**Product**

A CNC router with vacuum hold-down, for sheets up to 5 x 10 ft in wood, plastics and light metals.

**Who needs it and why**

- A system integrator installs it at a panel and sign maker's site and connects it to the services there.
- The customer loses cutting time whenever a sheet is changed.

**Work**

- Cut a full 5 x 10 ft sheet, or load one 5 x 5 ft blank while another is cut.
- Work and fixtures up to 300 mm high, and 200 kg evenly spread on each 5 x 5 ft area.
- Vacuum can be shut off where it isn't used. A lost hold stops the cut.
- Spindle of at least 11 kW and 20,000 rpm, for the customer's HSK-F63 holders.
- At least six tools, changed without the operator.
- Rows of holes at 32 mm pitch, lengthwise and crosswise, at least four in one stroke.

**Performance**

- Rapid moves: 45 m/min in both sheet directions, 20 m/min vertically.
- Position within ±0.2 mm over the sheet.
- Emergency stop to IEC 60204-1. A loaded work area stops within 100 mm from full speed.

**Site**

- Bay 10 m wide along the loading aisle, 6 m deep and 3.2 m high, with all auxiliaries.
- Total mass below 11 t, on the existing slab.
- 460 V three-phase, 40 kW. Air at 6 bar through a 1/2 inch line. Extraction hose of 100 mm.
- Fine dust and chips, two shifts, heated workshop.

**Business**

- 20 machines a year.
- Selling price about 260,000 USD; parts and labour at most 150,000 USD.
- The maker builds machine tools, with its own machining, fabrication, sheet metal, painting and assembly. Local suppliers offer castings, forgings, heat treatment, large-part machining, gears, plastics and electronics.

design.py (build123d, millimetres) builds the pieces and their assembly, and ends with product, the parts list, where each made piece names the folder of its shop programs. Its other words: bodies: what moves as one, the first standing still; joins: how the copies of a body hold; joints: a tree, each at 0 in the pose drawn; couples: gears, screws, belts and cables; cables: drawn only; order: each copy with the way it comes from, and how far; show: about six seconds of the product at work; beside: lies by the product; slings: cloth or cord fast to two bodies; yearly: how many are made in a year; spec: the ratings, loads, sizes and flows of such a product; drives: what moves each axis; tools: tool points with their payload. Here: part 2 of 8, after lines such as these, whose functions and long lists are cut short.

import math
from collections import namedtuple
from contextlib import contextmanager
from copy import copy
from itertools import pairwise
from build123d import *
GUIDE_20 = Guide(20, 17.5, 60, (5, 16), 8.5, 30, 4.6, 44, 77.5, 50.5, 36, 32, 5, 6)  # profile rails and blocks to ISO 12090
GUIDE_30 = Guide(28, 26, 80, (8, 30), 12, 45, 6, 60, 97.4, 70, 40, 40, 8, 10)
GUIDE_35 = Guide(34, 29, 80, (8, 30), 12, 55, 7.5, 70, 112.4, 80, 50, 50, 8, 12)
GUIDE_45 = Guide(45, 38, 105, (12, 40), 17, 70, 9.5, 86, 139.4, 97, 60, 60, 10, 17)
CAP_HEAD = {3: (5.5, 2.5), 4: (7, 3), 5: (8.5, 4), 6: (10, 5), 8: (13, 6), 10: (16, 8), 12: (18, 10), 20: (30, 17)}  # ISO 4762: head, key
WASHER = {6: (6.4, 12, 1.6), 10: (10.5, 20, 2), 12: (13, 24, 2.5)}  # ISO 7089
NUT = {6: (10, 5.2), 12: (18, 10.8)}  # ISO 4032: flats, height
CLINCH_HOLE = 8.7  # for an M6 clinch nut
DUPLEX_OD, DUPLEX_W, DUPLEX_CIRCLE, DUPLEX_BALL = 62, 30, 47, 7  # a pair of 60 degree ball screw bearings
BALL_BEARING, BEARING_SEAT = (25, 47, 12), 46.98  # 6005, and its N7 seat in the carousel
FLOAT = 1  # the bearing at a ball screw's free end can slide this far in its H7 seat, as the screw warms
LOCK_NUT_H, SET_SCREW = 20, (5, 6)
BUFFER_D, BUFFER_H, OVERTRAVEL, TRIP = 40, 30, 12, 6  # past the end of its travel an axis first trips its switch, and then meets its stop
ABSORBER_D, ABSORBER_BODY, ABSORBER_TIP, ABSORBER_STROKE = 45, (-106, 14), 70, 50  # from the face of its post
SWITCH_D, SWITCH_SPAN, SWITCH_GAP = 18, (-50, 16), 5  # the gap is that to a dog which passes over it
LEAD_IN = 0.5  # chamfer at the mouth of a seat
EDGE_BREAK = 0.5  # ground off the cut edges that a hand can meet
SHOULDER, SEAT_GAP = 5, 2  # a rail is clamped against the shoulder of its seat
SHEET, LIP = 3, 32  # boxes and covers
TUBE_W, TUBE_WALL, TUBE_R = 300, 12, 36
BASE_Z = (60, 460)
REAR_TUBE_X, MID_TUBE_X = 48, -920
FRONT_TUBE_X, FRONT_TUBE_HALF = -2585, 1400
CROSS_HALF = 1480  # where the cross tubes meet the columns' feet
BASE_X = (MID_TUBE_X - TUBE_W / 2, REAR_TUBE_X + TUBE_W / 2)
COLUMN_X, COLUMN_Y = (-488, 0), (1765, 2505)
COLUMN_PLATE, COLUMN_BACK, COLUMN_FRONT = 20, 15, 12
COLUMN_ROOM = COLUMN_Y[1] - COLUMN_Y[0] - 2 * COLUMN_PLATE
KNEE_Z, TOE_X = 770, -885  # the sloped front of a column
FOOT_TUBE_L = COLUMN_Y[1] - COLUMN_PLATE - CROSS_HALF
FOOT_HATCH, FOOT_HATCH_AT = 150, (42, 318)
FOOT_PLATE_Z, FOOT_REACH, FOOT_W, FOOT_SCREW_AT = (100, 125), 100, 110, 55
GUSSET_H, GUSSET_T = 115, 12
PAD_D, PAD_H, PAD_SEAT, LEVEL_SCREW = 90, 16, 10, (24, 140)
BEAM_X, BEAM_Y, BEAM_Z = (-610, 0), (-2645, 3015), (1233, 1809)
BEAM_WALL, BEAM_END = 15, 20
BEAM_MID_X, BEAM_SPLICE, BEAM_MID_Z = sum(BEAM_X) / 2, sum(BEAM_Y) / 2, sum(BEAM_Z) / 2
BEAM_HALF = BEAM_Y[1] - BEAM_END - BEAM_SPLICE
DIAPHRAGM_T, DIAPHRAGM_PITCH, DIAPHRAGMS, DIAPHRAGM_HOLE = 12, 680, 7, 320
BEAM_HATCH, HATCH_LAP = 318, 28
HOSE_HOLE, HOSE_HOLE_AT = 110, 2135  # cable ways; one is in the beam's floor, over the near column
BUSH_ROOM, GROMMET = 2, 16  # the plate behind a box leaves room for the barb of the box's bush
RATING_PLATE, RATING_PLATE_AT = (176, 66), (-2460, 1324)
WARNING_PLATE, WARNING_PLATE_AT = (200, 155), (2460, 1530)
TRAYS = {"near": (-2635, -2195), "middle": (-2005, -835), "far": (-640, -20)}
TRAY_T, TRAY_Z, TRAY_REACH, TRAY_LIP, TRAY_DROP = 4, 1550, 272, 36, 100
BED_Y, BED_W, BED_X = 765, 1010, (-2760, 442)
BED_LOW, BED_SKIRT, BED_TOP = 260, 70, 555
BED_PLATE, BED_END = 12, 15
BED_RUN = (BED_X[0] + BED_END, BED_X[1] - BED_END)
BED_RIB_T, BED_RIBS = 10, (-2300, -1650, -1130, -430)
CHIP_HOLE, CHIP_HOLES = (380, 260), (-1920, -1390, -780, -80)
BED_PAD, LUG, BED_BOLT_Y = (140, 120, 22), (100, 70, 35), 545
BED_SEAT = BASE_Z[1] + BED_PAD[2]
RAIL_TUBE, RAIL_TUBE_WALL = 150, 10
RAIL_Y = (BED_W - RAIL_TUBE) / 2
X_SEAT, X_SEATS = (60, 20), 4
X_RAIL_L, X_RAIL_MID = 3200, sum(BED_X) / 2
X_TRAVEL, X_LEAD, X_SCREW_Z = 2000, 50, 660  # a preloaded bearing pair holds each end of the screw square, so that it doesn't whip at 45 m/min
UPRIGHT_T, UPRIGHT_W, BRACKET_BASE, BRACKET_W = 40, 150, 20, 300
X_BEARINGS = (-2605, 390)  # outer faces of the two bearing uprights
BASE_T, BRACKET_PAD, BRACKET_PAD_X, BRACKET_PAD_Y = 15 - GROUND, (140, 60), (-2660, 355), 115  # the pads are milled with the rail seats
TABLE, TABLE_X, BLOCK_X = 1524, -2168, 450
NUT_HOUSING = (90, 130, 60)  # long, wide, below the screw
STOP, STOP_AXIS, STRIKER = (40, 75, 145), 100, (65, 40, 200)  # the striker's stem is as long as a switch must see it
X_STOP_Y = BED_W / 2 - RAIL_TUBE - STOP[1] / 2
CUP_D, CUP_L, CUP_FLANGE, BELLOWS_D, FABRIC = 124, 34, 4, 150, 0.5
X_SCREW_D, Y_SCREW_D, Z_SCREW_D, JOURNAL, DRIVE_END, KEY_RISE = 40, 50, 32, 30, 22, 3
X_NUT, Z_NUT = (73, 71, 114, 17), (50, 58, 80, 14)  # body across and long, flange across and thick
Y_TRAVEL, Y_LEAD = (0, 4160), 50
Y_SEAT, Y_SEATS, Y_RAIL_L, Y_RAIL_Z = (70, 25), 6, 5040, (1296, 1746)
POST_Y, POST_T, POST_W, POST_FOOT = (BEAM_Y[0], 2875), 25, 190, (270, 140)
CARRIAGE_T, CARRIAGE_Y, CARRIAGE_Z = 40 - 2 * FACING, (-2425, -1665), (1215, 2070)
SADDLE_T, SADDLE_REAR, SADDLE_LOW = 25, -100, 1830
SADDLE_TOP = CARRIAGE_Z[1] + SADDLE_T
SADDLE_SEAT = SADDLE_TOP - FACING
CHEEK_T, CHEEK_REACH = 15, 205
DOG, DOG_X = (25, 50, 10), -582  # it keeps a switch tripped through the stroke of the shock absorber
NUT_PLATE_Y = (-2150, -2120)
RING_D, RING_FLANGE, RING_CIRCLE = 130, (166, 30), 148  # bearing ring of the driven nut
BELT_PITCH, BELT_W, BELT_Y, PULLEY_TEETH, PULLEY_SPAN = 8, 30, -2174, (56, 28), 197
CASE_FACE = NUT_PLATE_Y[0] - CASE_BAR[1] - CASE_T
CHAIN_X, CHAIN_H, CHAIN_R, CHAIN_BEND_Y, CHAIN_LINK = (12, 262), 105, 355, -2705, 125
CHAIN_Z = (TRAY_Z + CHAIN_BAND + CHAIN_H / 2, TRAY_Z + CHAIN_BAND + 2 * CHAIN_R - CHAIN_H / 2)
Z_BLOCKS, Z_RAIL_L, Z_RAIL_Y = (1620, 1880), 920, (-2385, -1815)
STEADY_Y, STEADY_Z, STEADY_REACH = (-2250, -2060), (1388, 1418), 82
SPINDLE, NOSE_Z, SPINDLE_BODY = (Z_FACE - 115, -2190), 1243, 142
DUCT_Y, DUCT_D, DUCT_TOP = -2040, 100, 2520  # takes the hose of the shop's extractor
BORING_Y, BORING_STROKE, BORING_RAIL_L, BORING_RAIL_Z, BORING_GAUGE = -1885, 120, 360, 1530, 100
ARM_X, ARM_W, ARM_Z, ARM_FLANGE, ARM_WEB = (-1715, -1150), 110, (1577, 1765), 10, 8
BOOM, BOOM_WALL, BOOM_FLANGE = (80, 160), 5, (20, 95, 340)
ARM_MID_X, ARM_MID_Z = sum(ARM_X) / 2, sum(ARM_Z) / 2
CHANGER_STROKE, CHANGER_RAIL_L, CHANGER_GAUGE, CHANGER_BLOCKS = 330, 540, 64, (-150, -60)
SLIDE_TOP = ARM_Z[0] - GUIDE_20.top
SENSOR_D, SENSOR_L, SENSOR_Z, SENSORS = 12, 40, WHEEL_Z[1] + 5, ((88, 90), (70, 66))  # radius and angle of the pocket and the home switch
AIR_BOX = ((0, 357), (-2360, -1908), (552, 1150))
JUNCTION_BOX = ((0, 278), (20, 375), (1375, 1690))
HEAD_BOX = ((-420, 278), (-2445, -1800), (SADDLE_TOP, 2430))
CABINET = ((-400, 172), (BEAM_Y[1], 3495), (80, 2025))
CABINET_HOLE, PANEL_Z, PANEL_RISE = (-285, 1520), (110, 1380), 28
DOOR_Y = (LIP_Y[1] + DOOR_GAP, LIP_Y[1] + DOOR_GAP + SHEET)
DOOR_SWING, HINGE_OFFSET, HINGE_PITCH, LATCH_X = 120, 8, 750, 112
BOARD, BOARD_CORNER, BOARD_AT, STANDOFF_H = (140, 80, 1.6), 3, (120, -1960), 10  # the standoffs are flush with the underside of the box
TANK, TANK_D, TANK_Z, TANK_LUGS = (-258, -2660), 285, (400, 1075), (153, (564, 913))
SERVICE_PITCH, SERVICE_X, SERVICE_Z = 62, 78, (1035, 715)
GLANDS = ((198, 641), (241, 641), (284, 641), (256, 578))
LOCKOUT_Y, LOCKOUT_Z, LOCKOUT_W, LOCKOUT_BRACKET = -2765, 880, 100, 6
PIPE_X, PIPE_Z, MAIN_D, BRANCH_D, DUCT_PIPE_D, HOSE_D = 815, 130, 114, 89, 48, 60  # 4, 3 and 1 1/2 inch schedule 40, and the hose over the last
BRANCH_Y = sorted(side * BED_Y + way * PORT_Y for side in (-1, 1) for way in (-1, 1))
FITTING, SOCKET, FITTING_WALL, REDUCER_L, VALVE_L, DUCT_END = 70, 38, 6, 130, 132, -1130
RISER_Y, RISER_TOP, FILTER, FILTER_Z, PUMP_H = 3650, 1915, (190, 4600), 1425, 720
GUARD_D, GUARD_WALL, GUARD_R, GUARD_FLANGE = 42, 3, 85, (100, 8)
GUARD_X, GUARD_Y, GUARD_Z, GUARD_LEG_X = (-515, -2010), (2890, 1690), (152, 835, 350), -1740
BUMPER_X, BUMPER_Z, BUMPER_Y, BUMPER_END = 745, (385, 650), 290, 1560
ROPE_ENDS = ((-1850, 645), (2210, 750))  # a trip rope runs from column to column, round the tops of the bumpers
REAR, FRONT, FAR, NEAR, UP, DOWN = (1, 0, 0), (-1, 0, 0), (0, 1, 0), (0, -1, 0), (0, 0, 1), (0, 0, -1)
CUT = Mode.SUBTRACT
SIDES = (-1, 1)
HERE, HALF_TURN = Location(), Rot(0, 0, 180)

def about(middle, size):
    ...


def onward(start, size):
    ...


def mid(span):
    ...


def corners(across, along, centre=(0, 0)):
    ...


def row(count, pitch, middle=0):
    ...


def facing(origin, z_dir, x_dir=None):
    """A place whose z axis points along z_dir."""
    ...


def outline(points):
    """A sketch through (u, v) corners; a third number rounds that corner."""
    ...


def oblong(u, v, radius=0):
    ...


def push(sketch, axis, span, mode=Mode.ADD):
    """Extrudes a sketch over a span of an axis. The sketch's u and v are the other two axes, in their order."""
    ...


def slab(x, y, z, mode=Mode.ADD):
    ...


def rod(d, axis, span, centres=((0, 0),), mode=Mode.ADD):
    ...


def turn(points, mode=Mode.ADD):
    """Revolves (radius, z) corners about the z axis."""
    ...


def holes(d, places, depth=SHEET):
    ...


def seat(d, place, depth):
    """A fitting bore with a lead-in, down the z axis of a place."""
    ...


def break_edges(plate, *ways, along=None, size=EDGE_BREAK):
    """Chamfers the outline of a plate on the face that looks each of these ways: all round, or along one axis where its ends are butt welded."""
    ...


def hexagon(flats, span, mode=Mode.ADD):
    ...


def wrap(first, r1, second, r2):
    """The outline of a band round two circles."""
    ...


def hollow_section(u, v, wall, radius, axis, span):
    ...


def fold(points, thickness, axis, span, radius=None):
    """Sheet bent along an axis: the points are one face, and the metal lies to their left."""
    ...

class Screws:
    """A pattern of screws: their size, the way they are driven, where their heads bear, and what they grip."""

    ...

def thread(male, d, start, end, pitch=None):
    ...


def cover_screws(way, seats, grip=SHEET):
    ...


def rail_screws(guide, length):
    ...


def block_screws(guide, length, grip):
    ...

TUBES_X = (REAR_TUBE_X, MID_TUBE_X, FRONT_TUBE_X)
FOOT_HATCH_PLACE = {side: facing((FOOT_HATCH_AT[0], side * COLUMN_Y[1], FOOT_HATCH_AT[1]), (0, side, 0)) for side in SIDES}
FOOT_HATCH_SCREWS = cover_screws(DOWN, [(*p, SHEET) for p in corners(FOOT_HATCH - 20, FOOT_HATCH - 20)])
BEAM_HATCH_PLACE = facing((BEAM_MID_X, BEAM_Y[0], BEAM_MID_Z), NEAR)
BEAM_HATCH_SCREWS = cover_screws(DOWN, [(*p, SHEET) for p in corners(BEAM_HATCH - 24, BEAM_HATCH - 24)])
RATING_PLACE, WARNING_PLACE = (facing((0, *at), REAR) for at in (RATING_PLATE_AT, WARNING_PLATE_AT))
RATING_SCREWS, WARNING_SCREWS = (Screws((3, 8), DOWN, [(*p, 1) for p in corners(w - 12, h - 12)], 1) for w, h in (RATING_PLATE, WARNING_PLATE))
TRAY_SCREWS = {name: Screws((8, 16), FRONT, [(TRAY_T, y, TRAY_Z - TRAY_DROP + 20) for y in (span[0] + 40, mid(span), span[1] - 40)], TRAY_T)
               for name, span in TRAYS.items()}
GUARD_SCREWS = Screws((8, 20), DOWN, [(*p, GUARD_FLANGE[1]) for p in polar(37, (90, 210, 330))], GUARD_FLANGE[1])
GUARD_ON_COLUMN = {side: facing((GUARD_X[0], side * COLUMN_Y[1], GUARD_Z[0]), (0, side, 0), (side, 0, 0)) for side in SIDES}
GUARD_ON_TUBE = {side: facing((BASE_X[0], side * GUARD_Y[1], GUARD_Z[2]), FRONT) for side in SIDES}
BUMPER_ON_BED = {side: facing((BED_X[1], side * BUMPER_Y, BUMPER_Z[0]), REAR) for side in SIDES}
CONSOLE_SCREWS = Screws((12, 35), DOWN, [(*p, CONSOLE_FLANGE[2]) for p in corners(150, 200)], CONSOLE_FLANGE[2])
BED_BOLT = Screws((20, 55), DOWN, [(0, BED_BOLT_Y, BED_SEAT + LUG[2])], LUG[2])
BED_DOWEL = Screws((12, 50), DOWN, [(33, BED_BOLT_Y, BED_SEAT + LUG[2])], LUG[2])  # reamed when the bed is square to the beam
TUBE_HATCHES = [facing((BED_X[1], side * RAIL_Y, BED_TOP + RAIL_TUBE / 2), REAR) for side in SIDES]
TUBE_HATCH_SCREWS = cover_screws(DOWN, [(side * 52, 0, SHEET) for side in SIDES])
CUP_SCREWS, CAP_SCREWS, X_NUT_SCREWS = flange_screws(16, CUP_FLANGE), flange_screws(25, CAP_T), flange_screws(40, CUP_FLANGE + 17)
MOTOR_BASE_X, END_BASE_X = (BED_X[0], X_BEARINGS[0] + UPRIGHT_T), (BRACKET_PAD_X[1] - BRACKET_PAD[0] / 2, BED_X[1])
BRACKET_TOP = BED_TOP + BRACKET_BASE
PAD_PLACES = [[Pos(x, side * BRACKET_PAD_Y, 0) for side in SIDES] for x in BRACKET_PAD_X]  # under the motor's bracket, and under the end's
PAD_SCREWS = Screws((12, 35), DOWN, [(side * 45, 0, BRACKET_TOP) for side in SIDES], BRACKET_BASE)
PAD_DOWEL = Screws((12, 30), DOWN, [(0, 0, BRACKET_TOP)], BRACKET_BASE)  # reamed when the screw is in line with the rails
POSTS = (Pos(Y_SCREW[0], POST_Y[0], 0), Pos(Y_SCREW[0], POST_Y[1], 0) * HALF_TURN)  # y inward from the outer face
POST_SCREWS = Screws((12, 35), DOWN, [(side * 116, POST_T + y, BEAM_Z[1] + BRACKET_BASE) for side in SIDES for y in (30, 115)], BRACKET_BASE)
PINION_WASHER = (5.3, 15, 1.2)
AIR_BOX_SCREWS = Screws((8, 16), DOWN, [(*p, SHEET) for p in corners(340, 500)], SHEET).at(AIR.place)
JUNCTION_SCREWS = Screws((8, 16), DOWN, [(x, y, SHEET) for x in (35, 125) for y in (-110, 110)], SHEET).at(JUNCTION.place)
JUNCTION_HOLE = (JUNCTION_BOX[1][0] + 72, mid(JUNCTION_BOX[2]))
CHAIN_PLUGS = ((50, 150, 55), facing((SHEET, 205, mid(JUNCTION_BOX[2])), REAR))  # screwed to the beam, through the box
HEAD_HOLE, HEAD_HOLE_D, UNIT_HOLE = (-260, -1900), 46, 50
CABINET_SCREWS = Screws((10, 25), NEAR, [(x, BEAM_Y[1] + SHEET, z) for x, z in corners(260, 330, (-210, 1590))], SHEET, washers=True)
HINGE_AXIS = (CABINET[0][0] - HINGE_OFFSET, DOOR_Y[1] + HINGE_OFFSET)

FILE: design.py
HINGES = [Pos(*HINGE_AXIS, z) for z in row(3, HINGE_PITCH, mid(CABINET[2]))]
HINGE_WALL_SCREWS = cover_screws(REAR, [(HINGE_OFFSET - SHEET, -45, side * 20) for side in SIDES])
HINGE_DOOR_SCREWS = cover_screws(NEAR, [(53, SHEET - HINGE_OFFSET, side * 20) for side in SIDES])
LATCHES = [facing((LATCH_X, DOOR_Y[1], hinge.position.Z), FAR) for hinge in HINGES]
LATCH_SCREWS = Screws((5, 8), DOWN, [(0, side * 20, 0) for side in SIDES], SHEET)
SPARE_SCREWS = {  # they close the fixing holes for options
    "head": Screws((6, 10), FRONT, [(HEAD_BOX[0][1], y, z) for y, z in ((-2380, 2295), (-2145, 2295), (-2145, 2380))], 0, "Button screw"),
    "air": Screws((6, 10), FAR, [(x, AIR_BOX[1][0], 873) for x in about(180, 48)], 0, "Button screw"),
    "column": Screws((6, 10), FRONT, [(0, y, AIR_BOX[2][1] + 15) for y in about(mid(AIR_BOX[1]), 100)], 0, "Button screw")}
CHAIN_ENDS = [facing((mid(CHAIN_X), y, z), NEAR) for y, z in zip((JUNCTION_BOX[1][0], HEAD_BOX[1][0]), CHAIN_Z)]
CHAIN_SCREWS = Screws((6, 16), UP, [(*p, -SHEET) for p in corners(170, 78)], SHEET)
CHAIN_WINDOW = (170, 54)
HEAD_GLANDS = [facing((HEAD_BOX[0][0], y, SADDLE_TOP + 200), FRONT) for y in row(10, 45, -2035)]
TUBE_GLANDS = [place * Pos(0, -45, 0) for place in HEAD_GLANDS[1:]]
BOARD_PLACE = Pos(*BOARD_AT, SADDLE_TOP + STANDOFF_H)
BOARD_HOLES = corners(BOARD[0] - 10, BOARD[1] - 10)
BOARD_SCREWS = Screws((3, 8), DOWN, [(*p, BOARD[2]) for p in BOARD_HOLES], BOARD[2])
HEAD_UNITS = {name: (size, Pos(*at, SADDLE_TOP + SHEET)) for name, size, at in (  # screwed to the saddle, through the box's floor
    ("Valve terminal", (90, 180, 30), (-270, -2150)), ("Terminal strip", (50, 200, 45), (-140, -2150)), ("Carousel driver", (90, 60, 40), (-300, -2330)))}

MODULES = {"Servo amplifier": (90, 340, 200), "Spindle inverter": (200, 320, 210), "Control unit": (120, 320, 180), "Power supply": (80, 200, 130),
           "Drive contactor": (90, 120, 130), "Safety relay": (70, 110, 115), "Main breaker": (105, 160, 90), "Pump starter": (45, 150, 130),
           "Motor starter": (45, 150, 130), "Branch fuses": (160, 90, 75), "Earth bar": (60, 90, 30)}  # wide, high, deep
PANEL_FACE = BEAM_Y[1] + SHEET + PANEL_RISE
MODULE_PLACES = {name: [facing((mid(CABINET[0]) + x, PANEL_FACE, z), FAR, FRONT) for x in xs] for name, xs, z in (
    ("Servo amplifier", row(4, 100), 1170), ("Spindle inverter", [-105], 770), ("Control unit", [130], 770),
    ("Main breaker", [-150], 440), ("Drive contactor", [-35], 440), ("Safety relay", [62], 440), ("Power supply", [155], 440),
    ("Pump starter", [-185], 215), ("Motor starter", [-130, -75], 215), ("Branch fuses", [45], 215), ("Earth bar", [175], 215))}
SIDE_UNITS = {"Disconnect switch": ((300, 565, 138), facing((CABINET[0][1], 3200, 1682), REAR)),
              "Transformer": ((360, 350, 275), facing((CABINET[0][1], 3230, 360), REAR))}
ROOF_UNITS = {"Cabinet fan": ((240, 240, 235), Pos(-270, 3190, CABINET[2][1])), "Braking resistor": ((225, 220, 145), Pos(-25, 3190, CABINET[2][1]))}
AIR_INLET = ((250, 250, 25), facing((mid(CABINET[0]), DOOR_Y[1], 400), FAR))
VENT, FAN_COWL, RESISTOR_SLOPE = 190, 255, (55, 80)
AIR_MONITOR = ((200, 110, 80), facing((SHEET, mid(AIR_BOX[1]), 700), REAR))  # screwed to the column, through the box
CABINET_LEGS = corners(470, 380, (mid(CABINET[0]), mid(CABINET[1])))
CABINET_OUTLET = (mid(CABINET[0]), 3300)
CABINET_BUSHES = (Pos(*CABINET_OUTLET, CABINET[2][0] + SHEET), facing((CABINET_HOLE[0], BEAM_Y[1] + SHEET, CABINET_HOLE[1]), FAR))
STOP_BUTTONS = (facing((BEAM_X[0], -2575, 1305), FRONT), facing((CABINET[0][0], 3300, 1300), FRONT))
STOP_BUTTON_SIZE = (68, 68, 53)
ROPE_EYE, ROPE_SWITCH = facing((0, *ROPE_ENDS[0]), REAR), ((60, 110, 50), facing((0, *ROPE_ENDS[1]), REAR))
EARTH = {"cabinet": facing((CABINET[0][0], 3250, 250), REAR), "door": facing((-285, DOOR_Y[1], 1000), NEAR, DOWN),  # studs, flush outside
         "junction": facing((0, 290, mid(JUNCTION_BOX[2])), REAR, DOWN), "head": Pos(100, -2350, SADDLE_TOP)}
FRAME_EARTH = facing((-300, COLUMN_Y[1], 150), FAR, DOWN)
LUG_T, TOOTHED_WASHER = 1, (6.4, 11, 0.7)
LUG_STACK = TOOTHED_WASHER[2] + LUG_T
FRAME_EARTH_SCREW = cover_screws(DOWN, [(0, 0, LUG_STACK)], LUG_STACK)


def clamp_screws(d, span):
    """One across the slit of each hub of a coupling."""
    return Screws((6, 25), NEAR, [(11 - d / 2, 10, z) for z in (span[0] + 14, span[1] - 14)], 11)


TABLE_COUPLING, Z_COUPLING = (82, (LOCK_NUT_H + 7, 115)), (68, (LOCK_NUT_H + 5, 100))  # across, and from where to where along the screw


def lug_screws(size, grip=SHEET):
    """A unit of that size is held by a lug above it and one below."""
    return cover_screws(DOWN, [(x, side * (size[1] / 2 + 10), SHEET) for side in SIDES for x in row(1 + (size[0] > 150), size[0] - 40)], grip)


def unit_screws(units, grip=SHEET):
    return [lug_screws(size, grip).at(place) for size, place in units]


HEAD_UNIT_SCREWS, (AIR_MONITOR_SCREWS, CHAIN_PLUG_SCREWS) = unit_screws(HEAD_UNITS.values(), 2 * SHEET), unit_screws([AIR_MONITOR, CHAIN_PLUGS], 2 * SHEET)
ON_CABINET = [*SIDE_UNITS.values(), (STOP_BUTTON_SIZE, STOP_BUTTONS[1])]
ON_PANEL = [(MODULES[name], place) for name, places in MODULE_PLACES.items() for place in places]
TANK_SCREWS = Screws((10, 25), FAR, [(TANK[0] + side * TANK_LUGS[0], -COLUMN_Y[1] - 6, z) for side in SIDES for z in TANK_LUGS[1]], 6)
SERVICE_SCREWS = cover_screws(DOWN, [(side * 24, 36, SHEET) for side in SIDES])
REGULATORS = [facing((SERVICE_X, AIR_BOX[1][0], z), NEAR) for z in SERVICE_Z]
FINE_FILTER = REGULATORS[0] * Pos(SERVICE_PITCH, 0, 0)
MAIN_FILTER = facing((COLUMN_X[0] + LOCKOUT_BRACKET, LOCKOUT_Y + (LOCKOUT_W + SERVICE_PITCH) / 2, LOCKOUT_Z), REAR)  # port to port with the lockout valve
LOCKOUT_PLACE = facing((COLUMN_X[0] + LOCKOUT_BRACKET, LOCKOUT_Y, LOCKOUT_Z), REAR)
LOCKOUT_SCREWS = cover_screws(DOWN, [(side * 36, 46, SHEET) for side in SIDES])
LOCKOUT_FOOT_SCREWS = Screws((8, 16), FAR, [(COLUMN_X[0] + 30, -COLUMN_Y[1] - LOCKOUT_BRACKET, LOCKOUT_Z + dz) for dz in (-25, 45)], LOCKOUT_BRACKET)
AIR_GLANDS = [facing((x, AIR_BOX[1][0], z), NEAR) for x, z in GLANDS]
OUTLET_BLOCK = (50, 44, 52)
AIR_OUTLETS = [place * Pos((SERVICE_PITCH + OUTLET_BLOCK[0]) / 2, 0, 0) for place in (FINE_FILTER, REGULATORS[1])]
AIR_FACE_SCREWS = [SERVICE_SCREWS.at(*REGULATORS, FINE_FILTER), lug_screws(OUTLET_BLOCK).at(*AIR_OUTLETS), SPARE_SCREWS["air"]]
AIR_HOLE, COOLANT_HOLE, COOLANT_HOLE_D = (mid(AIR_BOX[1]), 900), (-165, 835), 60
VALVE_PLACES = [facing((BASE_X[1], y, PIPE_Z), REAR) for y in BRANCH_Y]
VALVE_SCREWS = Screws((8, 20), DOWN, [(side * 42, 62, 10) for side in SIDES], 10)
VALVE_TAPPINGS = [facing((side * 66, 0, 38), (side, 0, 0), FAR) for side in SIDES]  # G3/8, on the table's side of the disc
G_THREADS = {"3/8": (16.7, 1.337), "1/2": (21, 1.814)}  # ISO 228
PIPES = {  # diameter, wall, length
    "Main pipe": (MAIN_D, 6, BRANCH_Y[1] - BRANCH_Y[0] - 2 * FITTING), "Main nipple": (MAIN_D, 6, BRANCH_Y[2] - BRANCH_Y[1] - 2 * FITTING),
    "Main run": (MAIN_D, 6, RISER_Y - BRANCH_Y[3] - 2 * FITTING), "Riser pipe": (MAIN_D, 6, RISER_TOP - PIPE_Z - 2 * FITTING),
    "Top pipe": (MAIN_D, 6, FILTER[1] - RISER_Y - 2 * FITTING), "Drop pipe": (MAIN_D, 6, RISER_TOP - FILTER_Z - 2 * FITTING),
    "Filter pipe": (MAIN_D, 6, PIPE_X - FILTER[0] - 2 * FITTING), "Pump pipe": (BRANCH_D, 5.5, 300),
    "Branch pipe": (BRANCH_D, 5.5, PIPE_X - FITTING - BASE_X[1] - VALVE_L), "Corner pipe": (BRANCH_D, 5.5, PIPE_X - FITTING - REDUCER_L - BASE_X[1] - VALVE_L),
    "Table pipe": (DUCT_PIPE_D, 4, BASE_X[1] + 30 - DUCT_END)}


def guard_path(side):
    (x0, x1), (y0, y1), (z0, z1, z2) = GUARD_X, GUARD_Y, GUARD_Z
    points = [(x0, COLUMN_Y[1] + GUARD_FLANGE[1], z0), (x0, y0, z0), (x0, y0, z1), (x1, y0, z1), (x1, y1, z1), (x1, y1, z2), (BASE_X[0] - GUARD_FLANGE[1], y1, z2)]
    return [(x, side * y, z) for x, y, z in points]


def bumper_path(side):
    y = BED_Y - BUMPER_Y
    points = [(BED_X[1] + GUARD_FLANGE[1], y, BUMPER_Z[0]), (BUMPER_X, y, BUMPER_Z[0]), (BUMPER_X, BUMPER_END, BUMPER_Z[0]), (BUMPER_X, BUMPER_END, BUMPER_Z[1])]
    return [(x, side * y, z) for x, y, z in points]


X_ENDS_OF_TRAVEL = (TABLE_X - STRIKER[0] / 2, TABLE_X + X_TRAVEL + STRIKER[0] / 2)  # of the striker's faces
Y_ENDS_OF_TRAVEL = (CARRIAGE_Y[0] + Y_TRAVEL[0], CARRIAGE_Y[1] + Y_TRAVEL[1])
STOP_BACK, Y_STOP_X = OVERTRAVEL + ABSORBER_TIP, BEAM_X[0] + 40
X_STOPS = [facing((x + side * STOP_BACK, X_STOP_Y, BED_TOP), (-side, 0, 0), (0, -side, 0)) for side, x in zip(SIDES, X_ENDS_OF_TRAVEL)]
Y_STOPS = [facing((Y_STOP_X, y + side * STOP_BACK, BEAM_Z[1]), (0, -side, 0), (side, 0, 0)) for side, y in zip(SIDES, Y_ENDS_OF_TRAVEL)]
X_SWITCHES = [Pos(x + side * TRIP, X_STOP_Y, BED_TOP) for side, x in zip(SIDES, X_ENDS_OF_TRAVEL)]
Y_SWITCHES = [Pos(DOG_X, y + side * TRIP, BEAM_Z[1]) for side, y in zip(SIDES, Y_ENDS_OF_TRAVEL)]
X_SPAN, Y_SPAN, Z_SPAN = X_BEARINGS[1] - X_BEARINGS[0] + FLOAT, POST_Y[1] - POST_Y[0], SADDLE_SEAT + UPRIGHT_T - STEADY_Z[1]
BELLOWS = {  # from one cup's flange to the other's
    "short table": (X_BEARINGS[0] + UPRIGHT_T + CUP_FLANGE, TABLE_X - NUT_HOUSING[0] / 2 - CUP_FLANGE),
    "long table": (TABLE_X + NUT_HOUSING[0] / 2 + X_NUT[3] + CUP_FLANGE, X_BEARINGS[1] - UPRIGHT_T - CUP_FLANGE),
    "short beam": (POST_Y[0] + POST_T + CUP_FLANGE, CASE_FACE - CUP_FLANGE),
    "long beam": (NUT_PLATE_Y[1] + RING_FLANGE[1] + CUP_FLANGE, POST_Y[1] - POST_T - CUP_FLANGE)}
BOOM_Y = about(CARRIAGE_Y[1] - BOOM_FLANGE[1] / 2, BOOM[0])
BOOM_X, BOOM_Z = (ARM_X[1] - BOOM[0], ARM_X[1]), about(ARM_MID_Z, BOOM[1])
DUCT = (SPINDLE[0], DUCT_Y)
PULLEY_D = [teeth * BELT_PITCH / math.pi - 1.4 for teeth in PULLEY_TEETH]  # HTD 8M, over the tips
GLAND_HOLE, COPE, COPE_D, DUCT_WALL = 20.5, 12, GUARD_D + 0.4, 2
ANCHOR_KEYWAY, PINION_KEYWAY = (8.04, 18.3), (4, 7.8)  # width, and depth from the axis, to DIN 6885
LEG_L, STUB_L = GUARD_Z[1] - GUARD_FLANGE[1], BUMPER_X - BED_X[1] - GUARD_FLANGE[1]  # to the axis of the tube that they meet

# ---------------------------------------------------------------- the list of pieces
STEEL, ALUMINIUM = "mild steel S235", "aluminium 6061-T6"
WHITE, GREY, YELLOW, BLACK = "#e6e4dc paint", "#8d8f8c paint", "#e8c210 paint", "#1c1c1e paint"
PVC, DARK = "#d5d0c4 plastic", "#222428 plastic"
PIECES = {}


def name_of(make):
    return make.__name__.removeprefix("make_").replace("_", " ").capitalize()


def listed(**entry):
    def enter(make):
        PIECES[name_of(make)] = entry if "bought" in entry else {"folder": make.__name__.removeprefix("make_"), **entry}
        return make
    return enter


def made(finish=WHITE, material=STEEL, **more):
    return listed(material=material, finish=finish, **more)


def bought(name, grams, finish="steel", material="steel", **more):
    return listed(bought=name, grams=grams, finish=finish, material=material, **more)


def axial(male, d, span, pitch=None):
    return thread(male, d, (0, 0, span[0]), (0, 0, span[1]), pitch)


# ---------------------------------------------------------------- pieces: fasteners and small standard parts
def make_screw(d, length):
    head, key = CAP_HEAD[d]
    with BuildPart() as part:
        turn([(0, -length), (d / 2, -length), (d / 2, 0), (head / 2, 0), (head / 2, d), (0, d)])
        hexagon(key, (d / 2, d), CUT)
    return part.part


def make_button_screw(d, length):
    with BuildPart() as part:
        turn([(0, -length), (d / 2, -length), (d / 2, 0), (5.25, 0), (5.25, 1.2), (3, 3.3), (0, 3.3)])
        hexagon(4, (1.2, 3.3), CUT)
    return part.part


def make_dowel(d, length):
    with BuildPart() as part:
        rod(d, "z", (0, length))
        chamfer(part.edges().filter_by(GeomType.CIRCLE), d / 10)
    return part.part


@listed(bought="ISO4026 M5x6")
def make_set_screw():
    d, length = SET_SCREW
    with BuildPart() as part:
        turn([(0, -length), (d / 2 - 0.6, -length), (d / 2, 0.6 - length), (d / 2, 0), (0, 0)])
        hexagon(d / 2, (-2.3, 0), CUT)
    return part.part


def set_thread(place):
    return [thread(False, SET_SCREW[0], *((place * Pos(0, 0, z)).position for z in (0, 1 - SET_SCREW[1])))]


@listed(bought="ISO4017 M24x140")
def make_levelling_screw():
    with BuildPart() as part:
        rod(LEVEL_SCREW[0], "z", (-LEVEL_SCREW[1], 0))
        hexagon(36, (0, 15))
    return part.part


@listed(bought="ISO4035 M24")
def make_levelling_nut():
    with BuildPart() as part:
        hexagon(36, (0, 12))
        rod(LEVEL_SCREW[0], "z", (0, 12), mode=CUT)
    return part.part


def ring(inside, outside, height, chamfered=None):
    with BuildPart() as part:
        rod(outside, "z", (0, height))
        rod(inside, "z", (0, height), mode=CUT)
        if chamfered:
            chamfer([edge for edge in part.edges().filter_by(GeomType.CIRCLE) if math.isclose(2 * edge.radius, chamfered)], LEAD_IN)
    return part.part


def make_washer(d):
    return ring(*WASHER[d])


def make_nut(d):
    flats, height = NUT[d]
    with BuildPart() as part:
        hexagon(flats, (0, height))
        rod(d, "z", (0, height), mode=CUT)
    return part.part


def make_clinch_nut():
    with BuildPart() as part:
        turn([(3, -0.9), (CLINCH_HOLE / 2, -0.9), (CLINCH_HOLE / 2, 0), (5.5, 0), (5.5, 4), (3, 4)])
    return part.part


@listed(bought="STUD M6x16")
def make_earth_stud():
    with BuildPart() as part:
        rod(6, "z", (0, 16))
    return part.part


LUG_END = (22, 0, 4.5)


@bought("tubular cable lug M6", 5, "tin", "copper")
def make_earth_lug():
    with BuildPart() as part:
        push(wrap((0, 0), 6, (12, 0), 4), "z", (0, LUG_T))
        rod(8.5, "x", (10, LUG_END[0]), [LUG_END[1:]])
        rod(6.4, "z", (0, LUG_T), mode=CUT)
    return part.part


@bought("serrated lock washer DIN 6798 M6", 0.4, "zinc steel")
def make_toothed_washer():
    """Its teeth are left undrawn"""
    return ring(*TOOTHED_WASHER)


@bought("large washer ISO 7093 M5", 1.5, "zinc steel")
def make_pinion_washer():
    return ring(*PINION_WASHER)


@listed(bought="BEARING 6005")
def make_ball_bearing_inner():
    return ring(BALL_BEARING[0], 32, BALL_BEARING[2], BALL_BEARING[0])


@listed(bought="BEARING 6005")
def make_ball_bearing_outer():
    return ring(32.2, BALL_BEARING[1], BALL_BEARING[2], BALL_BEARING[1])


DUPLEX = "ball screw support bearing pair 30 x 62 x 30, 60 degrees, sealed"  # back to back: the lock nut sets the preload


def ball_rows(play=0, mode=Mode.ADD):
    """The pair's two rows of balls, which keep its outer rings on the inner ones, or their raceways; each row is drawn as one ring"""
    with Locations(*[(0, 0, z) for z in row(2, DUPLEX_W / 2, DUPLEX_W / 2)]):
        Torus(DUPLEX_CIRCLE / 2, DUPLEX_BALL / 2 + play, mode=mode)


@bought(DUPLEX, 170, material="bearing steel")
def make_duplex_inner():
    with BuildPart() as part:
        add(ring(JOURNAL, DUPLEX_CIRCLE, DUPLEX_W, JOURNAL))
        ball_rows()
    return part.part


@bought(DUPLEX, 280, material="bearing steel")
def make_duplex_outer():
    with BuildPart() as part:
        add(ring(DUPLEX_CIRCLE + 0.2, DUPLEX_OD, DUPLEX_W, DUPLEX_OD))
        ball_rows(0.1, CUT)
    return part.part


@bought("precision lock nut M30 x 1.5", 130, "blackened steel", threads=[axial(False, JOURNAL, (0, LOCK_NUT_H), 1.5)])
def make_lock_nut():
    with BuildPart() as part:
        hexagon(39, (0, LOCK_NUT_H))
        rod(JOURNAL, "z", (0, LOCK_NUT_H), mode=CUT)
    return part.part


@bought("rubber buffer 40 x 30 with M8 stud", 70, "black rubber", "rubber", threads=[axial(True, 8, (0, -18))])
def make_buffer():
    with BuildPart() as part:
        turn([(0, -18), (4, -18), (4, 0), (BUFFER_D / 2, 0), (BUFFER_D / 2 - 3, BUFFER_H, 5), (0, BUFFER_H)])
    return part.part


def proximity_switch(d, span, flats):
    with BuildPart() as part:
        rod(d, "z", span)
        hexagon(flats, (0, 4))
    return part.part


def switch_part(d, span, reach, grams):
    return bought(f"inductive proximity switch M{d} x 1, {reach}, 24 V PNP, with lock nut", grams, "stainless steel", "stainless steel",
                  threads=[axial(True, d, (0, span[0]), 1)])


@switch_part(SWITCH_D, SWITCH_SPAN, "20 mm on steel and aluminium", 90)
def make_limit_switch():
    """The crosshead comes at it head on; the squashed buffer still stands over it."""
    return proximity_switch(SWITCH_D, SWITCH_SPAN, 24)


@switch_part(SWITCH_D, SWITCH_SPAN, "8 mm", 90)
def make_travel_switch():
    """A dog passes over it, and can't strike it."""
    return proximity_switch(SWITCH_D, SWITCH_SPAN, 24)


SENSOR_SPAN = onward(SENSOR_Z - SLIDE_TOP, SENSOR_L)


@switch_part(SENSOR_D, SENSOR_SPAN, "4 mm", 30)
def make_pocket_switch():
    return proximity_switch(SENSOR_D, SENSOR_SPAN, 17)


ABSORBER = "emergency shock absorber M45 x 1.5, 50 stroke, 1360 J, with lock nut"


@bought(ABSORBER, 1220, "blackened steel", threads=[axial(True, ABSORBER_D, (0, ABSORBER_BODY[0]), 1.5)])
def make_shock_absorber():
    with BuildPart() as part:
        rod(ABSORBER_D, "z", ABSORBER_BODY)
        hexagon(55, (0, 7))
        rod(14.1, "z", onward(ABSORBER_BODY[1], -ABSORBER_STROKE - 30), mode=CUT)
    return part.part


@bought(ABSORBER, 140, "chrome")
def make_absorber_plunger():
    with BuildPart() as part:
        rod(14, "z", (ABSORBER_BODY[1] - 30, ABSORBER_TIP))
        rod(35, "z", (ABSORBER_BODY[1] + ABSORBER_STROKE, ABSORBER_TIP))
    return part.part


STANDOFF_D = 4.2


@listed(bought="STANDOFF M3x10")
def make_board_standoff():
    return ring(3, STANDOFF_D, STANDOFF_H)


@bought("cable gland M20 x 1.5", 14, DARK, "PA6", threads=[axial(True, 20, (0, -11), 1.5)])
def make_gland():
    with BuildPart() as part:
        turn([(0, -11), (10, -11), (10, 0), (12, 0), (12, 26, 5), (0, 26)])
        hexagon(27, (0, 6))
        rod(16, "z", (-11, 26), mode=CUT)
    return part.part


@bought("gland lock nut M20 x 1.5", 3, DARK, "PA6", threads=[axial(False, 20, (0, 6), 1.5)])
def make_gland_nut():
    with BuildPart() as part:
        hexagon(27, (0, 6))
        rod(20, "z", (0, 6), mode=CUT)
    return part.part


def bush(d, panel, length):
    """Its barb snaps behind the panel."""
    body, bore = d / 2 - 0.1, d / 2 - 2
    with BuildPart() as part:
        turn([(bore, 2), (d / 2 + 4, 2), (d / 2 + 4, 0), (body, 0), (body, -panel - 0.3), (d / 2 + 0.5, -panel - 0.3), (body, -panel - 4), (body, -length),
              (bore, -length)])
    return part.part


@bought("snap bush for a 46 hole", 9, DARK, "PA6")
def make_cable_bush():
    return bush(HEAD_HOLE_D, SHEET, SHEET + SADDLE_T)


@bought("snap bush for a 60 hole in a 20 wall", 12, DARK, "PA6")
def make_coolant_bush():
    return bush(COOLANT_HOLE_D, COLUMN_PLATE, COLUMN_PLATE + 6)


@bought("snap bush for a 110 hole", 22, DARK, "PA6")
def make_large_bush():
    return bush(HOSE_HOLE, SHEET, 24)


def grommet(d, length):
    with BuildPart() as part:
        turn([(d / 2 - 2.5, 2), (d / 2 + 2, 2), (d / 2 + 2, 0), (d / 2 + 0.3, 0), (d / 2 + 0.3, -length), (d / 2 - 2.5, -length)])
    return part.part


@bought("push-in rubber grommet for a 16 hole", 2, "black rubber", "rubber")
def make_grommet():
    return grommet(GROMMET, 7)


@bought("push-in rubber grommet for a 50 hole", 5, "black rubber", "rubber")
def make_large_grommet():
    return grommet(UNIT_HOLE, SHEET)


# ---------------------------------------------------------------- pieces: profile rails
def rail_section(guide, play=0):
    half, waist, h = guide.width / 2 + play, 0.36 * guide.width + play, guide.height
    flank = [(half, 0), (half, 0.3 * h + play), (waist, 0.42 * h + play), (waist, 0.62 * h - play), (half, 0.74 * h - play), (half, h + play)]
    return outline(flank + [(-y, z) for y, z in flank[::-1]])


def rail(guide, length):
    with BuildPart() as part:
        push(rail_section(guide), "x", about(0, length))
        rail_screws(guide, length).sink(guide.sink)
    return part.part


def block(guide):
    with BuildPart() as part:
        slab(about(0, guide.steel_l), about(0, guide.block_w), (guide.gap, guide.top))
        slab(about(0, guide.block_l), about(0, guide.block_w - 2), (guide.gap, guide.top - 1))  # ball returns and wipers
        push(rail_section(guide, 0.05), "x", about(0, guide.block_l), CUT)
        block_screws(guide, 0, 0).tap(guide.deep)
    return part.part


def guide_part(size, grams, guide=None):
    return bought(f"profile rail and carriage, size {size}", grams, material="bearing steel",
                  **({"threads": block_screws(guide, 0, 0).threads(guide.deep)} if guide else {}))


@guide_part(35, 19600)
def make_table_rail():
    return rail(GUIDE_35, X_RAIL_L)


@guide_part(35, 1450, GUIDE_35)
def make_table_block():
    return block(GUIDE_35)

@guide_part(45, 52400)
def make_beam_rail():
    return rail(GUIDE_45, Y_RAIL_L)


@guide_part(45, 2730, GUIDE_45)
def make_carriage_block():
    return block(GUIDE_45)


@guide_part(30, 4100)
def make_z_rail():
    return rail(GUIDE_30, Z_RAIL_L)


@guide_part(30, 900, GUIDE_30)
def make_z_block():
    return block(GUIDE_30)


@guide_part(20, 800)
def make_boring_rail():
    return rail(GUIDE_20, BORING_RAIL_L)


@guide_part(20, 1200)
def make_changer_rail():
    return rail(GUIDE_20, CHANGER_RAIL_L)


@guide_part(20, 300, GUIDE_20)
def make_small_block():
    return block(GUIDE_20)


# ---------------------------------------------------------------- pieces: base and columns
def base_tube(x, span):
    hollow_section(about(x, TUBE_W), BASE_Z, TUBE_WALL, TUBE_R, "y", span)


def cross_tube(x):
    base_tube(x, about(0, 2 * CROSS_HALF))
    rod(DUCT_PIPE_D + 2, "x", about(x, TUBE_W), [(y, PIPE_Z) for y in BRANCH_Y], CUT)


@made()
def make_rear_cross_tube():
    with BuildPart() as part:
        cross_tube(REAR_TUBE_X)
        VALVE_SCREWS.at(*VALVE_PLACES).tap(TUBE_WALL)
    return part.part


@made()
def make_middle_cross_tube():
    with BuildPart() as part:
        cross_tube(MID_TUBE_X)
    return part.part


@made()
def make_rear_foot_tube():
    with BuildPart() as part:
        base_tube(0, about(0, FOOT_TUBE_L))
    return part.part


def front_foot_tube(side):
    with BuildPart() as part:
        base_tube(MID_TUBE_X, (side * CROSS_HALF, side * (CROSS_HALF + FOOT_TUBE_L)))
        GUARD_SCREWS.at(GUARD_ON_TUBE[side]).tap(TUBE_WALL)
    return part.part


@made()
def make_near_foot_tube():
    return front_foot_tube(-1)


@made()
def make_far_foot_tube():
    return front_foot_tube(1)


@made()
def make_front_cross_tube():
    with BuildPart() as part:
        base_tube(FRONT_TUBE_X, about(0, 2 * FRONT_TUBE_HALF))
        rod(10, "z", onward(BASE_Z[0], TUBE_WALL), [(FRONT_TUBE_X, 0)], CUT)  # vent
    return part.part


@made()
def make_tube_cap():
    with BuildPart() as part:
        push(oblong(about(0, TUBE_W), BASE_Z, TUBE_R), "y", about(0, TUBE_WALL))
        CONSOLE_SCREWS.at(facing((0, TUBE_WALL / 2, mid(BASE_Z)), FAR)).tap(TUBE_WALL)
        break_edges(part, NEAR, FAR)
    return part.part


COLUMN_SHAFT = [(COLUMN_X[1], BASE_Z[1]), (COLUMN_X[1], BEAM_Z[0]), (COLUMN_X[0], BEAM_Z[0]), (COLUMN_X[0], KNEE_Z, 20), (TOE_X, BASE_Z[1])]


def column_outer(side):
    foot = [(BASE_X[0], BASE_Z[1], TUBE_R), (BASE_X[0], BASE_Z[0], TUBE_R), (BASE_X[1], BASE_Z[0], TUBE_R), (BASE_X[1], BASE_Z[1], TUBE_R)]
    span = side * (COLUMN_Y[1] - COLUMN_PLATE), side * COLUMN_Y[1]
    push(outline(COLUMN_SHAFT + foot), "y", span)
    push(oblong(*(about(middle, FOOT_HATCH - 50) for middle in FOOT_HATCH_AT), 15), "y", span, CUT)
    FOOT_HATCH_SCREWS.at(FOOT_HATCH_PLACE[side]).tap()
    GUARD_SCREWS.at(GUARD_ON_COLUMN[side]).tap(COLUMN_PLATE)


@made()
def make_near_column_face():
    with BuildPart() as part:
        column_outer(-1)
        rod(COOLANT_HOLE_D, "y", onward(-COLUMN_Y[1], COLUMN_PLATE), [COOLANT_HOLE], CUT)
        TANK_SCREWS.tap(COLUMN_PLATE)
        LOCKOUT_FOOT_SCREWS.tap(COLUMN_PLATE)
        break_edges(part, NEAR, FAR)
    return part.part


@made()
def make_far_column_face():
    with BuildPart() as part:
        column_outer(1)
        FRAME_EARTH_SCREW.at(FRAME_EARTH).tap()
        break_edges(part, NEAR, FAR)
    return part.part


@made()
def make_column_inner_plate():
    left, right = MID_TUBE_X + TUBE_W / 2, REAR_TUBE_X - TUBE_W / 2
    with BuildPart() as part:
        push(outline([*COLUMN_SHAFT, (left, BASE_Z[1]), (left, BASE_Z[0]), (right, BASE_Z[0]), (right, BASE_Z[1])]), "y", about(0, COLUMN_PLATE))
        break_edges(part, NEAR, FAR)
    return part.part


def column_back(side):
    slab((-COLUMN_BACK, 0), about(side * mid(COLUMN_Y), COLUMN_ROOM), (BASE_Z[1], BEAM_Z[0]))


@made()
def make_near_column_back():
    with BuildPart() as part:
        column_back(-1)
        rod(HOSE_HOLE + BUSH_ROOM, "x", (-COLUMN_BACK, 0), [AIR_HOLE], CUT)
        holes(8, [ROPE_EYE], COLUMN_BACK)
        for screws in (AIR_BOX_SCREWS, AIR_MONITOR_SCREWS, SPARE_SCREWS["column"]):
            screws.tap(COLUMN_BACK)
    return part.part


@made()
def make_far_column_back():
    with BuildPart() as part:
        column_back(1)
        lug_screws(ROPE_SWITCH[0]).at(ROPE_SWITCH[1]).tap(COLUMN_BACK)
    return part.part


@made()
def make_column_front():
    slope = math.atan2(KNEE_Z - BASE_Z[1], COLUMN_X[0] - TOE_X)
    rise = COLUMN_FRONT * math.cos(slope)
    with BuildPart() as part:
        fold([(COLUMN_X[0], BEAM_Z[0]), (COLUMN_X[0], KNEE_Z), (TOE_X + rise / math.tan(slope), BASE_Z[1] + rise)], COLUMN_FRONT, "y", about(0, COLUMN_ROOM), 20)
    return part.part


def access_cover(size, screws):
    with BuildPart() as part:
        push(oblong(about(0, size), about(0, size), 3), "z", (0, SHEET))
        screws.clear()
        break_edges(part, UP)
    return part.part


@made(GREY)
def make_foot_cover():
    return access_cover(FOOT_HATCH, FOOT_HATCH_SCREWS)


@made()
def make_foot_plate():
    with BuildPart() as part:
        push(outline([(0, -FOOT_W / 2), (FOOT_REACH, -FOOT_W / 2, 12), (FOOT_REACH, FOOT_W / 2, 12), (0, FOOT_W / 2)]), "z", FOOT_PLATE_Z)
        rod(LEVEL_SCREW[0], "z", FOOT_PLATE_Z, [(FOOT_SCREW_AT, 0)], CUT)
    return part.part


def gusset(reach, height, thickness, nose=15):
    with BuildPart() as part:
        push(outline([(0, 0), (reach, 0), (reach, nose), (nose, height), (0, height)]), "y", about(0, thickness))
    return part.part


@made()
def make_foot_gusset():
    return gusset(FOOT_REACH - 12, GUSSET_H, GUSSET_T)


@made("zinc steel")
def make_levelling_pad():
    seat = LEVEL_SCREW[0] / 2 + 0.5
    with BuildPart() as part:
        turn([(0, 0), (PAD_D / 2, 0), (PAD_D / 2, PAD_H - 5), (PAD_D / 2 - 10, PAD_H), (seat, PAD_H), (seat, PAD_SEAT), (0, PAD_SEAT)])
    return part.part


@made()
def make_bed_pad():
    with BuildPart() as part:
        slab(about(0, BED_PAD[0]), about(BED_BOLT_Y - 25, BED_PAD[1]), (BASE_Z[1], BED_SEAT))
        BED_BOLT.tap(BED_PAD[2])
        BED_DOWEL.ream(BED_PAD[2])
    return part.part


# ---------------------------------------------------------------- pieces: beam
BEAM_INSIDE = (BEAM_X[0] + BEAM_WALL, BEAM_X[1] - BEAM_WALL), (BEAM_Z[0] + BEAM_WALL, BEAM_Z[1] - BEAM_WALL)


def beam_half(side):
    """The plates of the beam are longer than the laser's table, and are butt welded at the middle"""
    return BEAM_SPLICE, BEAM_SPLICE + side * BEAM_HALF


@made()
def make_near_beam_floor():
    with BuildPart() as part:
        slab(BEAM_X, beam_half(-1), onward(BEAM_Z[0], BEAM_WALL))
        rod(HOSE_HOLE, "z", onward(BEAM_Z[0], BEAM_WALL), [(mid(COLUMN_X), -HOSE_HOLE_AT)], CUT)
        break_edges(part, DOWN, along=Axis.Y)
    return part.part


@made()
def make_far_beam_floor():
    with BuildPart() as part:
        slab(BEAM_X, beam_half(1), onward(BEAM_Z[0], BEAM_WALL))
        break_edges(part, DOWN, along=Axis.Y)
    return part.part


def beam_roof(side, post, switch):
    with BuildPart() as part:
        slab(BEAM_X, beam_half(side), onward(BEAM_Z[1], -BEAM_WALL))
        POST_SCREWS.at(post).tap(BEAM_WALL)
        holes(SWITCH_D, [switch], BEAM_WALL)
        break_edges(part, UP, along=Axis.Y)
    return part.part


@made()
def make_near_beam_roof():
    return beam_roof(-1, POSTS[0], Y_SWITCHES[0])


@made()
def make_far_beam_roof():
    return beam_roof(1, POSTS[1], Y_SWITCHES[1])


@made()
def make_near_front_web():
    with BuildPart() as part:
        slab(onward(BEAM_X[0], BEAM_WALL), beam_half(-1), BEAM_INSIDE[1])
        lug_screws(STOP_BUTTON_SIZE).at(STOP_BUTTONS[0]).tap(BEAM_WALL)
        holes(GROMMET, STOP_BUTTONS[:1], BEAM_WALL)
    return part.part


@made()
def make_far_front_web():
    with BuildPart() as part:
        slab(onward(BEAM_X[0], BEAM_WALL), beam_half(1), BEAM_INSIDE[1])
    return part.part


@made()
def make_near_rear_web():
    with BuildPart() as part:
        slab((-BEAM_WALL, 0), beam_half(-1), BEAM_INSIDE[1])
        rod(HOSE_HOLE + BUSH_ROOM, "x", (-BEAM_WALL, 0), [JUNCTION_HOLE], CUT)
        RATING_SCREWS.at(RATING_PLACE).tap()
        for screws in TRAY_SCREWS.values():
            screws.tap(BEAM_WALL)
    return part.part


@made()
def make_far_rear_web():
    with BuildPart() as part:
        slab((-BEAM_WALL, 0), beam_half(1), BEAM_INSIDE[1])
        for screws in (JUNCTION_SCREWS, CHAIN_PLUG_SCREWS):
            screws.tap(BEAM_WALL)
        WARNING_SCREWS.at(WARNING_PLACE).tap()
    return part.part


@made()
def make_diaphragm():
    with BuildPart() as part:
        push(oblong(*BEAM_INSIDE, 30), "y", about(0, DIAPHRAGM_T))
        rod(DIAPHRAGM_HOLE, "y", about(0, DIAPHRAGM_T), [(BEAM_MID_X, BEAM_MID_Z)], CUT)
    return part.part


@made()
def make_near_beam_end():
    span, opening = onward(BEAM_Y[0], BEAM_END), BEAM_HATCH - 2 * HATCH_LAP
    with BuildPart() as part:
        push(oblong(BEAM_X, BEAM_Z, 4), "y", span)
        push(oblong(about(BEAM_MID_X, opening), about(BEAM_MID_Z, opening), 30), "y", span, CUT)
        BEAM_HATCH_SCREWS.at(BEAM_HATCH_PLACE).tap()
        break_edges(part, NEAR)
    return part.part


@made()
def make_far_beam_end():
    span = onward(BEAM_Y[1], -BEAM_END)
    with BuildPart() as part:
        push(oblong(BEAM_X, BEAM_Z, 4), "y", span)
        rod(HOSE_HOLE + BUSH_ROOM, "y", span, [CABINET_HOLE], CUT)
        CABINET_SCREWS.tap(BEAM_END)
        break_edges(part, FAR)
    return part.part


@made(GREY)
def make_beam_cover():
    return access_cover(BEAM_HATCH, BEAM_HATCH_SCREWS)


def sign(size, screws):
    with BuildPart() as part:
        push(oblong(about(0, size[0]), about(0, size[1]), 3), "z", (0, 1))
        screws.clear()
    return part.part


@made(BLACK, "aluminium 5052-H32")
def make_rating_plate():
    return sign(RATING_PLATE, RATING_SCREWS)


@made(GREY, "aluminium 5052-H32")
def make_warning_plate():
    return sign(WARNING_PLATE, WARNING_SCREWS)


def rail_seat(size, guide, length):
    """The lengths are milled in line when their weldment has been stress relieved."""
    span = about(0, length - SEAT_GAP)
    with BuildPart() as part:
        slab(span, about(0, size[0]), (-size[1], 0))
        slab(span, (guide.width / 2, size[0] / 2), (0, SHOULDER))
        rail_screws(guide, length).tap(size[1])
    return part.part


@made()
def make_beam_rail_seat():
    return rail_seat(Y_SEAT, GUIDE_45, Y_RAIL_L / Y_SEATS)


@made()
def make_stop_post():
    with BuildPart() as part:
        push(outline([(-STOP[1] / 2, 0), (STOP[1] / 2, 0), (STOP[1] / 2, STOP[2], 15), (-STOP[1] / 2, STOP[2], 15)]), "z", (-STOP[0], 0))
        rod(ABSORBER_D, "z", (-STOP[0], 0), [(0, STOP_AXIS)], CUT)
    return part.part


def folded_tray(name):
    edge = TRAY_REACH - TRAY_T
    with BuildPart() as part:
        fold([(edge, TRAY_Z + TRAY_LIP), (edge, TRAY_Z), (0, TRAY_Z), (0, TRAY_Z - TRAY_DROP)], TRAY_T, "y", TRAYS[name])
        TRAY_SCREWS[name].clear()
    return part.part


def chain_tray(name):
    """The edges of its lip and of its ends are broken after folding."""
    with BuildPart() as part:
        add(folded_tray(name))
        break_edges(part, UP, along=Axis.Y)
        break_edges(part, NEAR, FAR)
    return part.part


@made()
def make_near_chain_tray():
    return chain_tray("near")


@made()
def make_middle_chain_tray():
    return chain_tray("middle")


@made()
def make_far_chain_tray():
    return chain_tray("far")


@made()
def make_tray_gusset():
    top, tip = TRAY_Z - TRAY_T, TRAY_REACH - 2 * TRAY_T
    with BuildPart() as part:
        push(outline([(TRAY_T, TRAY_Z - TRAY_DROP), (tip, top - 10), (tip, top), (TRAY_T + 6, top), (TRAY_T, top - 6)]), "y", about(0, TRAY_T))
    return part.part


# ---------------------------------------------------------------- pieces: beds
BED_UNDER = BED_TOP - BED_PLATE


@made()
def make_bed_side():
    (rear0, rear1), (mid0, mid1), (_, front1) = (about(x, TUBE_W + 20) for x in TUBES_X)
    notch = BED_SEAT + 5  # only the lugs bear on the pads
    edge = [(BED_RUN[0], notch), (front1, notch, 8), (front1, BED_SKIRT), (mid0, BED_SKIRT), (mid0, notch, 8), (mid1, notch, 8), (mid1, BED_LOW),
            (rear0, BED_LOW), (rear0, notch, 8), (rear1, notch, 8), (rear1, BED_LOW), (BED_RUN[1], BED_LOW)]
    with BuildPart() as part:
        push(outline([*edge, (BED_RUN[1], BED_UNDER), (BED_RUN[0], BED_UNDER)]), "y", about(0, BED_PLATE))
        break_edges(part, NEAR, FAR)
    return part.part


@made()
def make_bed_top():
    with BuildPart() as part:
        slab(BED_RUN, about(0, BED_W), (BED_UNDER, BED_TOP))
        for x in CHIP_HOLES:
            push(oblong(about(x, CHIP_HOLE[0]), about(0, CHIP_HOLE[1]), 60), "z", (BED_UNDER, BED_TOP), CUT)
        chamfer([edge for face in part.faces().filter_by(Plane.XY) for rim in face.inner_wires() for edge in rim.edges()], EDGE_BREAK)
        for pads in PAD_PLACES:
            PAD_SCREWS.at(*pads).tap(BED_PLATE)
            PAD_DOWEL.at(*pads).ream(BED_PLATE)
        holes(SWITCH_D, X_SWITCHES, BED_PLATE)
        break_edges(part, UP, along=Axis.X)
    return part.part


@made()
def make_bed_rib():
    span = about(0, BED_RIB_T)
    with BuildPart() as part:
        push(oblong(about(0, BED_W - 2 * BED_PLATE), (BED_LOW, BED_UNDER), 20), "x", span)
        rod(150, "x", span, [(y, mid((BED_LOW, BED_UNDER))) for y in row(3, 290)], CUT)
        break_edges(part, FRONT, REAR)
    return part.part


def bed_end(span, hand_hole):
    half, trough, top = BED_W / 2, BED_W / 2 - RAIL_TUBE, BED_TOP + RAIL_TUBE
    flank = [(half, BED_LOW), (half, top, 15), (trough, top, 15), (trough, BED_TOP, 10)]
    push(outline(flank + [(-p[0], *p[1:]) for p in flank[::-1]]), "x", span)
    rod(hand_hole, "x", span, [(side * RAIL_Y, BED_TOP + RAIL_TUBE / 2) for side in SIDES], CUT)


@made()
def make_bed_front_end():
    with BuildPart() as part:
        bed_end((BED_X[0], BED_RUN[0]), 20)
        break_edges(part, FRONT)
    return part.part


@made()
def make_bed_rear_end():
    with BuildPart() as part:
        bed_end((BED_RUN[1], BED_X[1]), 80)
        TUBE_HATCH_SCREWS.at(*TUBE_HATCHES).tap(BED_END)
        GUARD_SCREWS.at(*BUMPER_ON_BED.values()).tap(BED_END)
        break_edges(part, REAR)
    return part.part


@made()
def make_rail_tube_cover():
    return access_cover(RAIL_TUBE - 22, TUBE_HATCH_SCREWS)


@made()
def make_rail_tube():
    with BuildPart() as part:
        hollow_section(about(0, RAIL_TUBE), onward(BED_TOP, RAIL_TUBE), RAIL_TUBE_WALL, 2 * RAIL_TUBE_WALL, "x", BED_RUN)
    return part.part


@made()
def make_table_rail_seat():
    return rail_seat(X_SEAT, GUIDE_35, X_RAIL_L / X_SEATS)


@made()
def make_bed_lug():
    with BuildPart() as part:
        slab(about(0, LUG[0]), onward(BED_W / 2, LUG[1]), onward(BED_SEAT, LUG[2]))
        BED_BOLT.clear()
        BED_DOWEL.ream()
    return part.part


@made()
def make_bracket_pad():
    with BuildPart() as part:
        slab(about(0, BRACKET_PAD[0]), about(0, BRACKET_PAD[1]), (BED_TOP, BRACKET_TOP - BASE_T))
        PAD_SCREWS.clear()
        PAD_DOWEL.ream()
    return part.part


# ---------------------------------------------------------------- pieces: screw drives
UPRIGHT_LOW = BRACKET_TOP - X_SCREW_Z


def duplex_seat():
    seat(DUPLEX_OD, HERE, DUPLEX_W)
    rod(DUPLEX_OD - 10, "z", (-UPRIGHT_T, 0), mode=CUT)


@made()
def make_bearing_upright():
    with BuildPart() as part:
        slab(about(0, UPRIGHT_W), (UPRIGHT_LOW, 0), (-UPRIGHT_T, 0))
        rod(UPRIGHT_W, "z", (-UPRIGHT_T, 0))
        duplex_seat()
        CAP_SCREWS.tap(UPRIGHT_T)
    return part.part


def bracket_base(span, pads):
    with BuildPart() as part:
        push(oblong(span, about(0, BRACKET_W), 8), "z", onward(BRACKET_TOP, -BASE_T))
        PAD_SCREWS.at(*pads).clear()
        PAD_DOWEL.at(*pads).ream()
    return part.part


@made()
def make_motor_bracket_base():
    return bracket_base(MOTOR_BASE_X, PAD_PLACES[0])


@made()
def make_end_bracket_base():
    return bracket_base(END_BASE_X, PAD_PLACES[1])


@made()
def make_end_bracket_gusset():
    return gusset(BED_X[1] - X_BEARINGS[1], 100, CHEEK_T, 10)
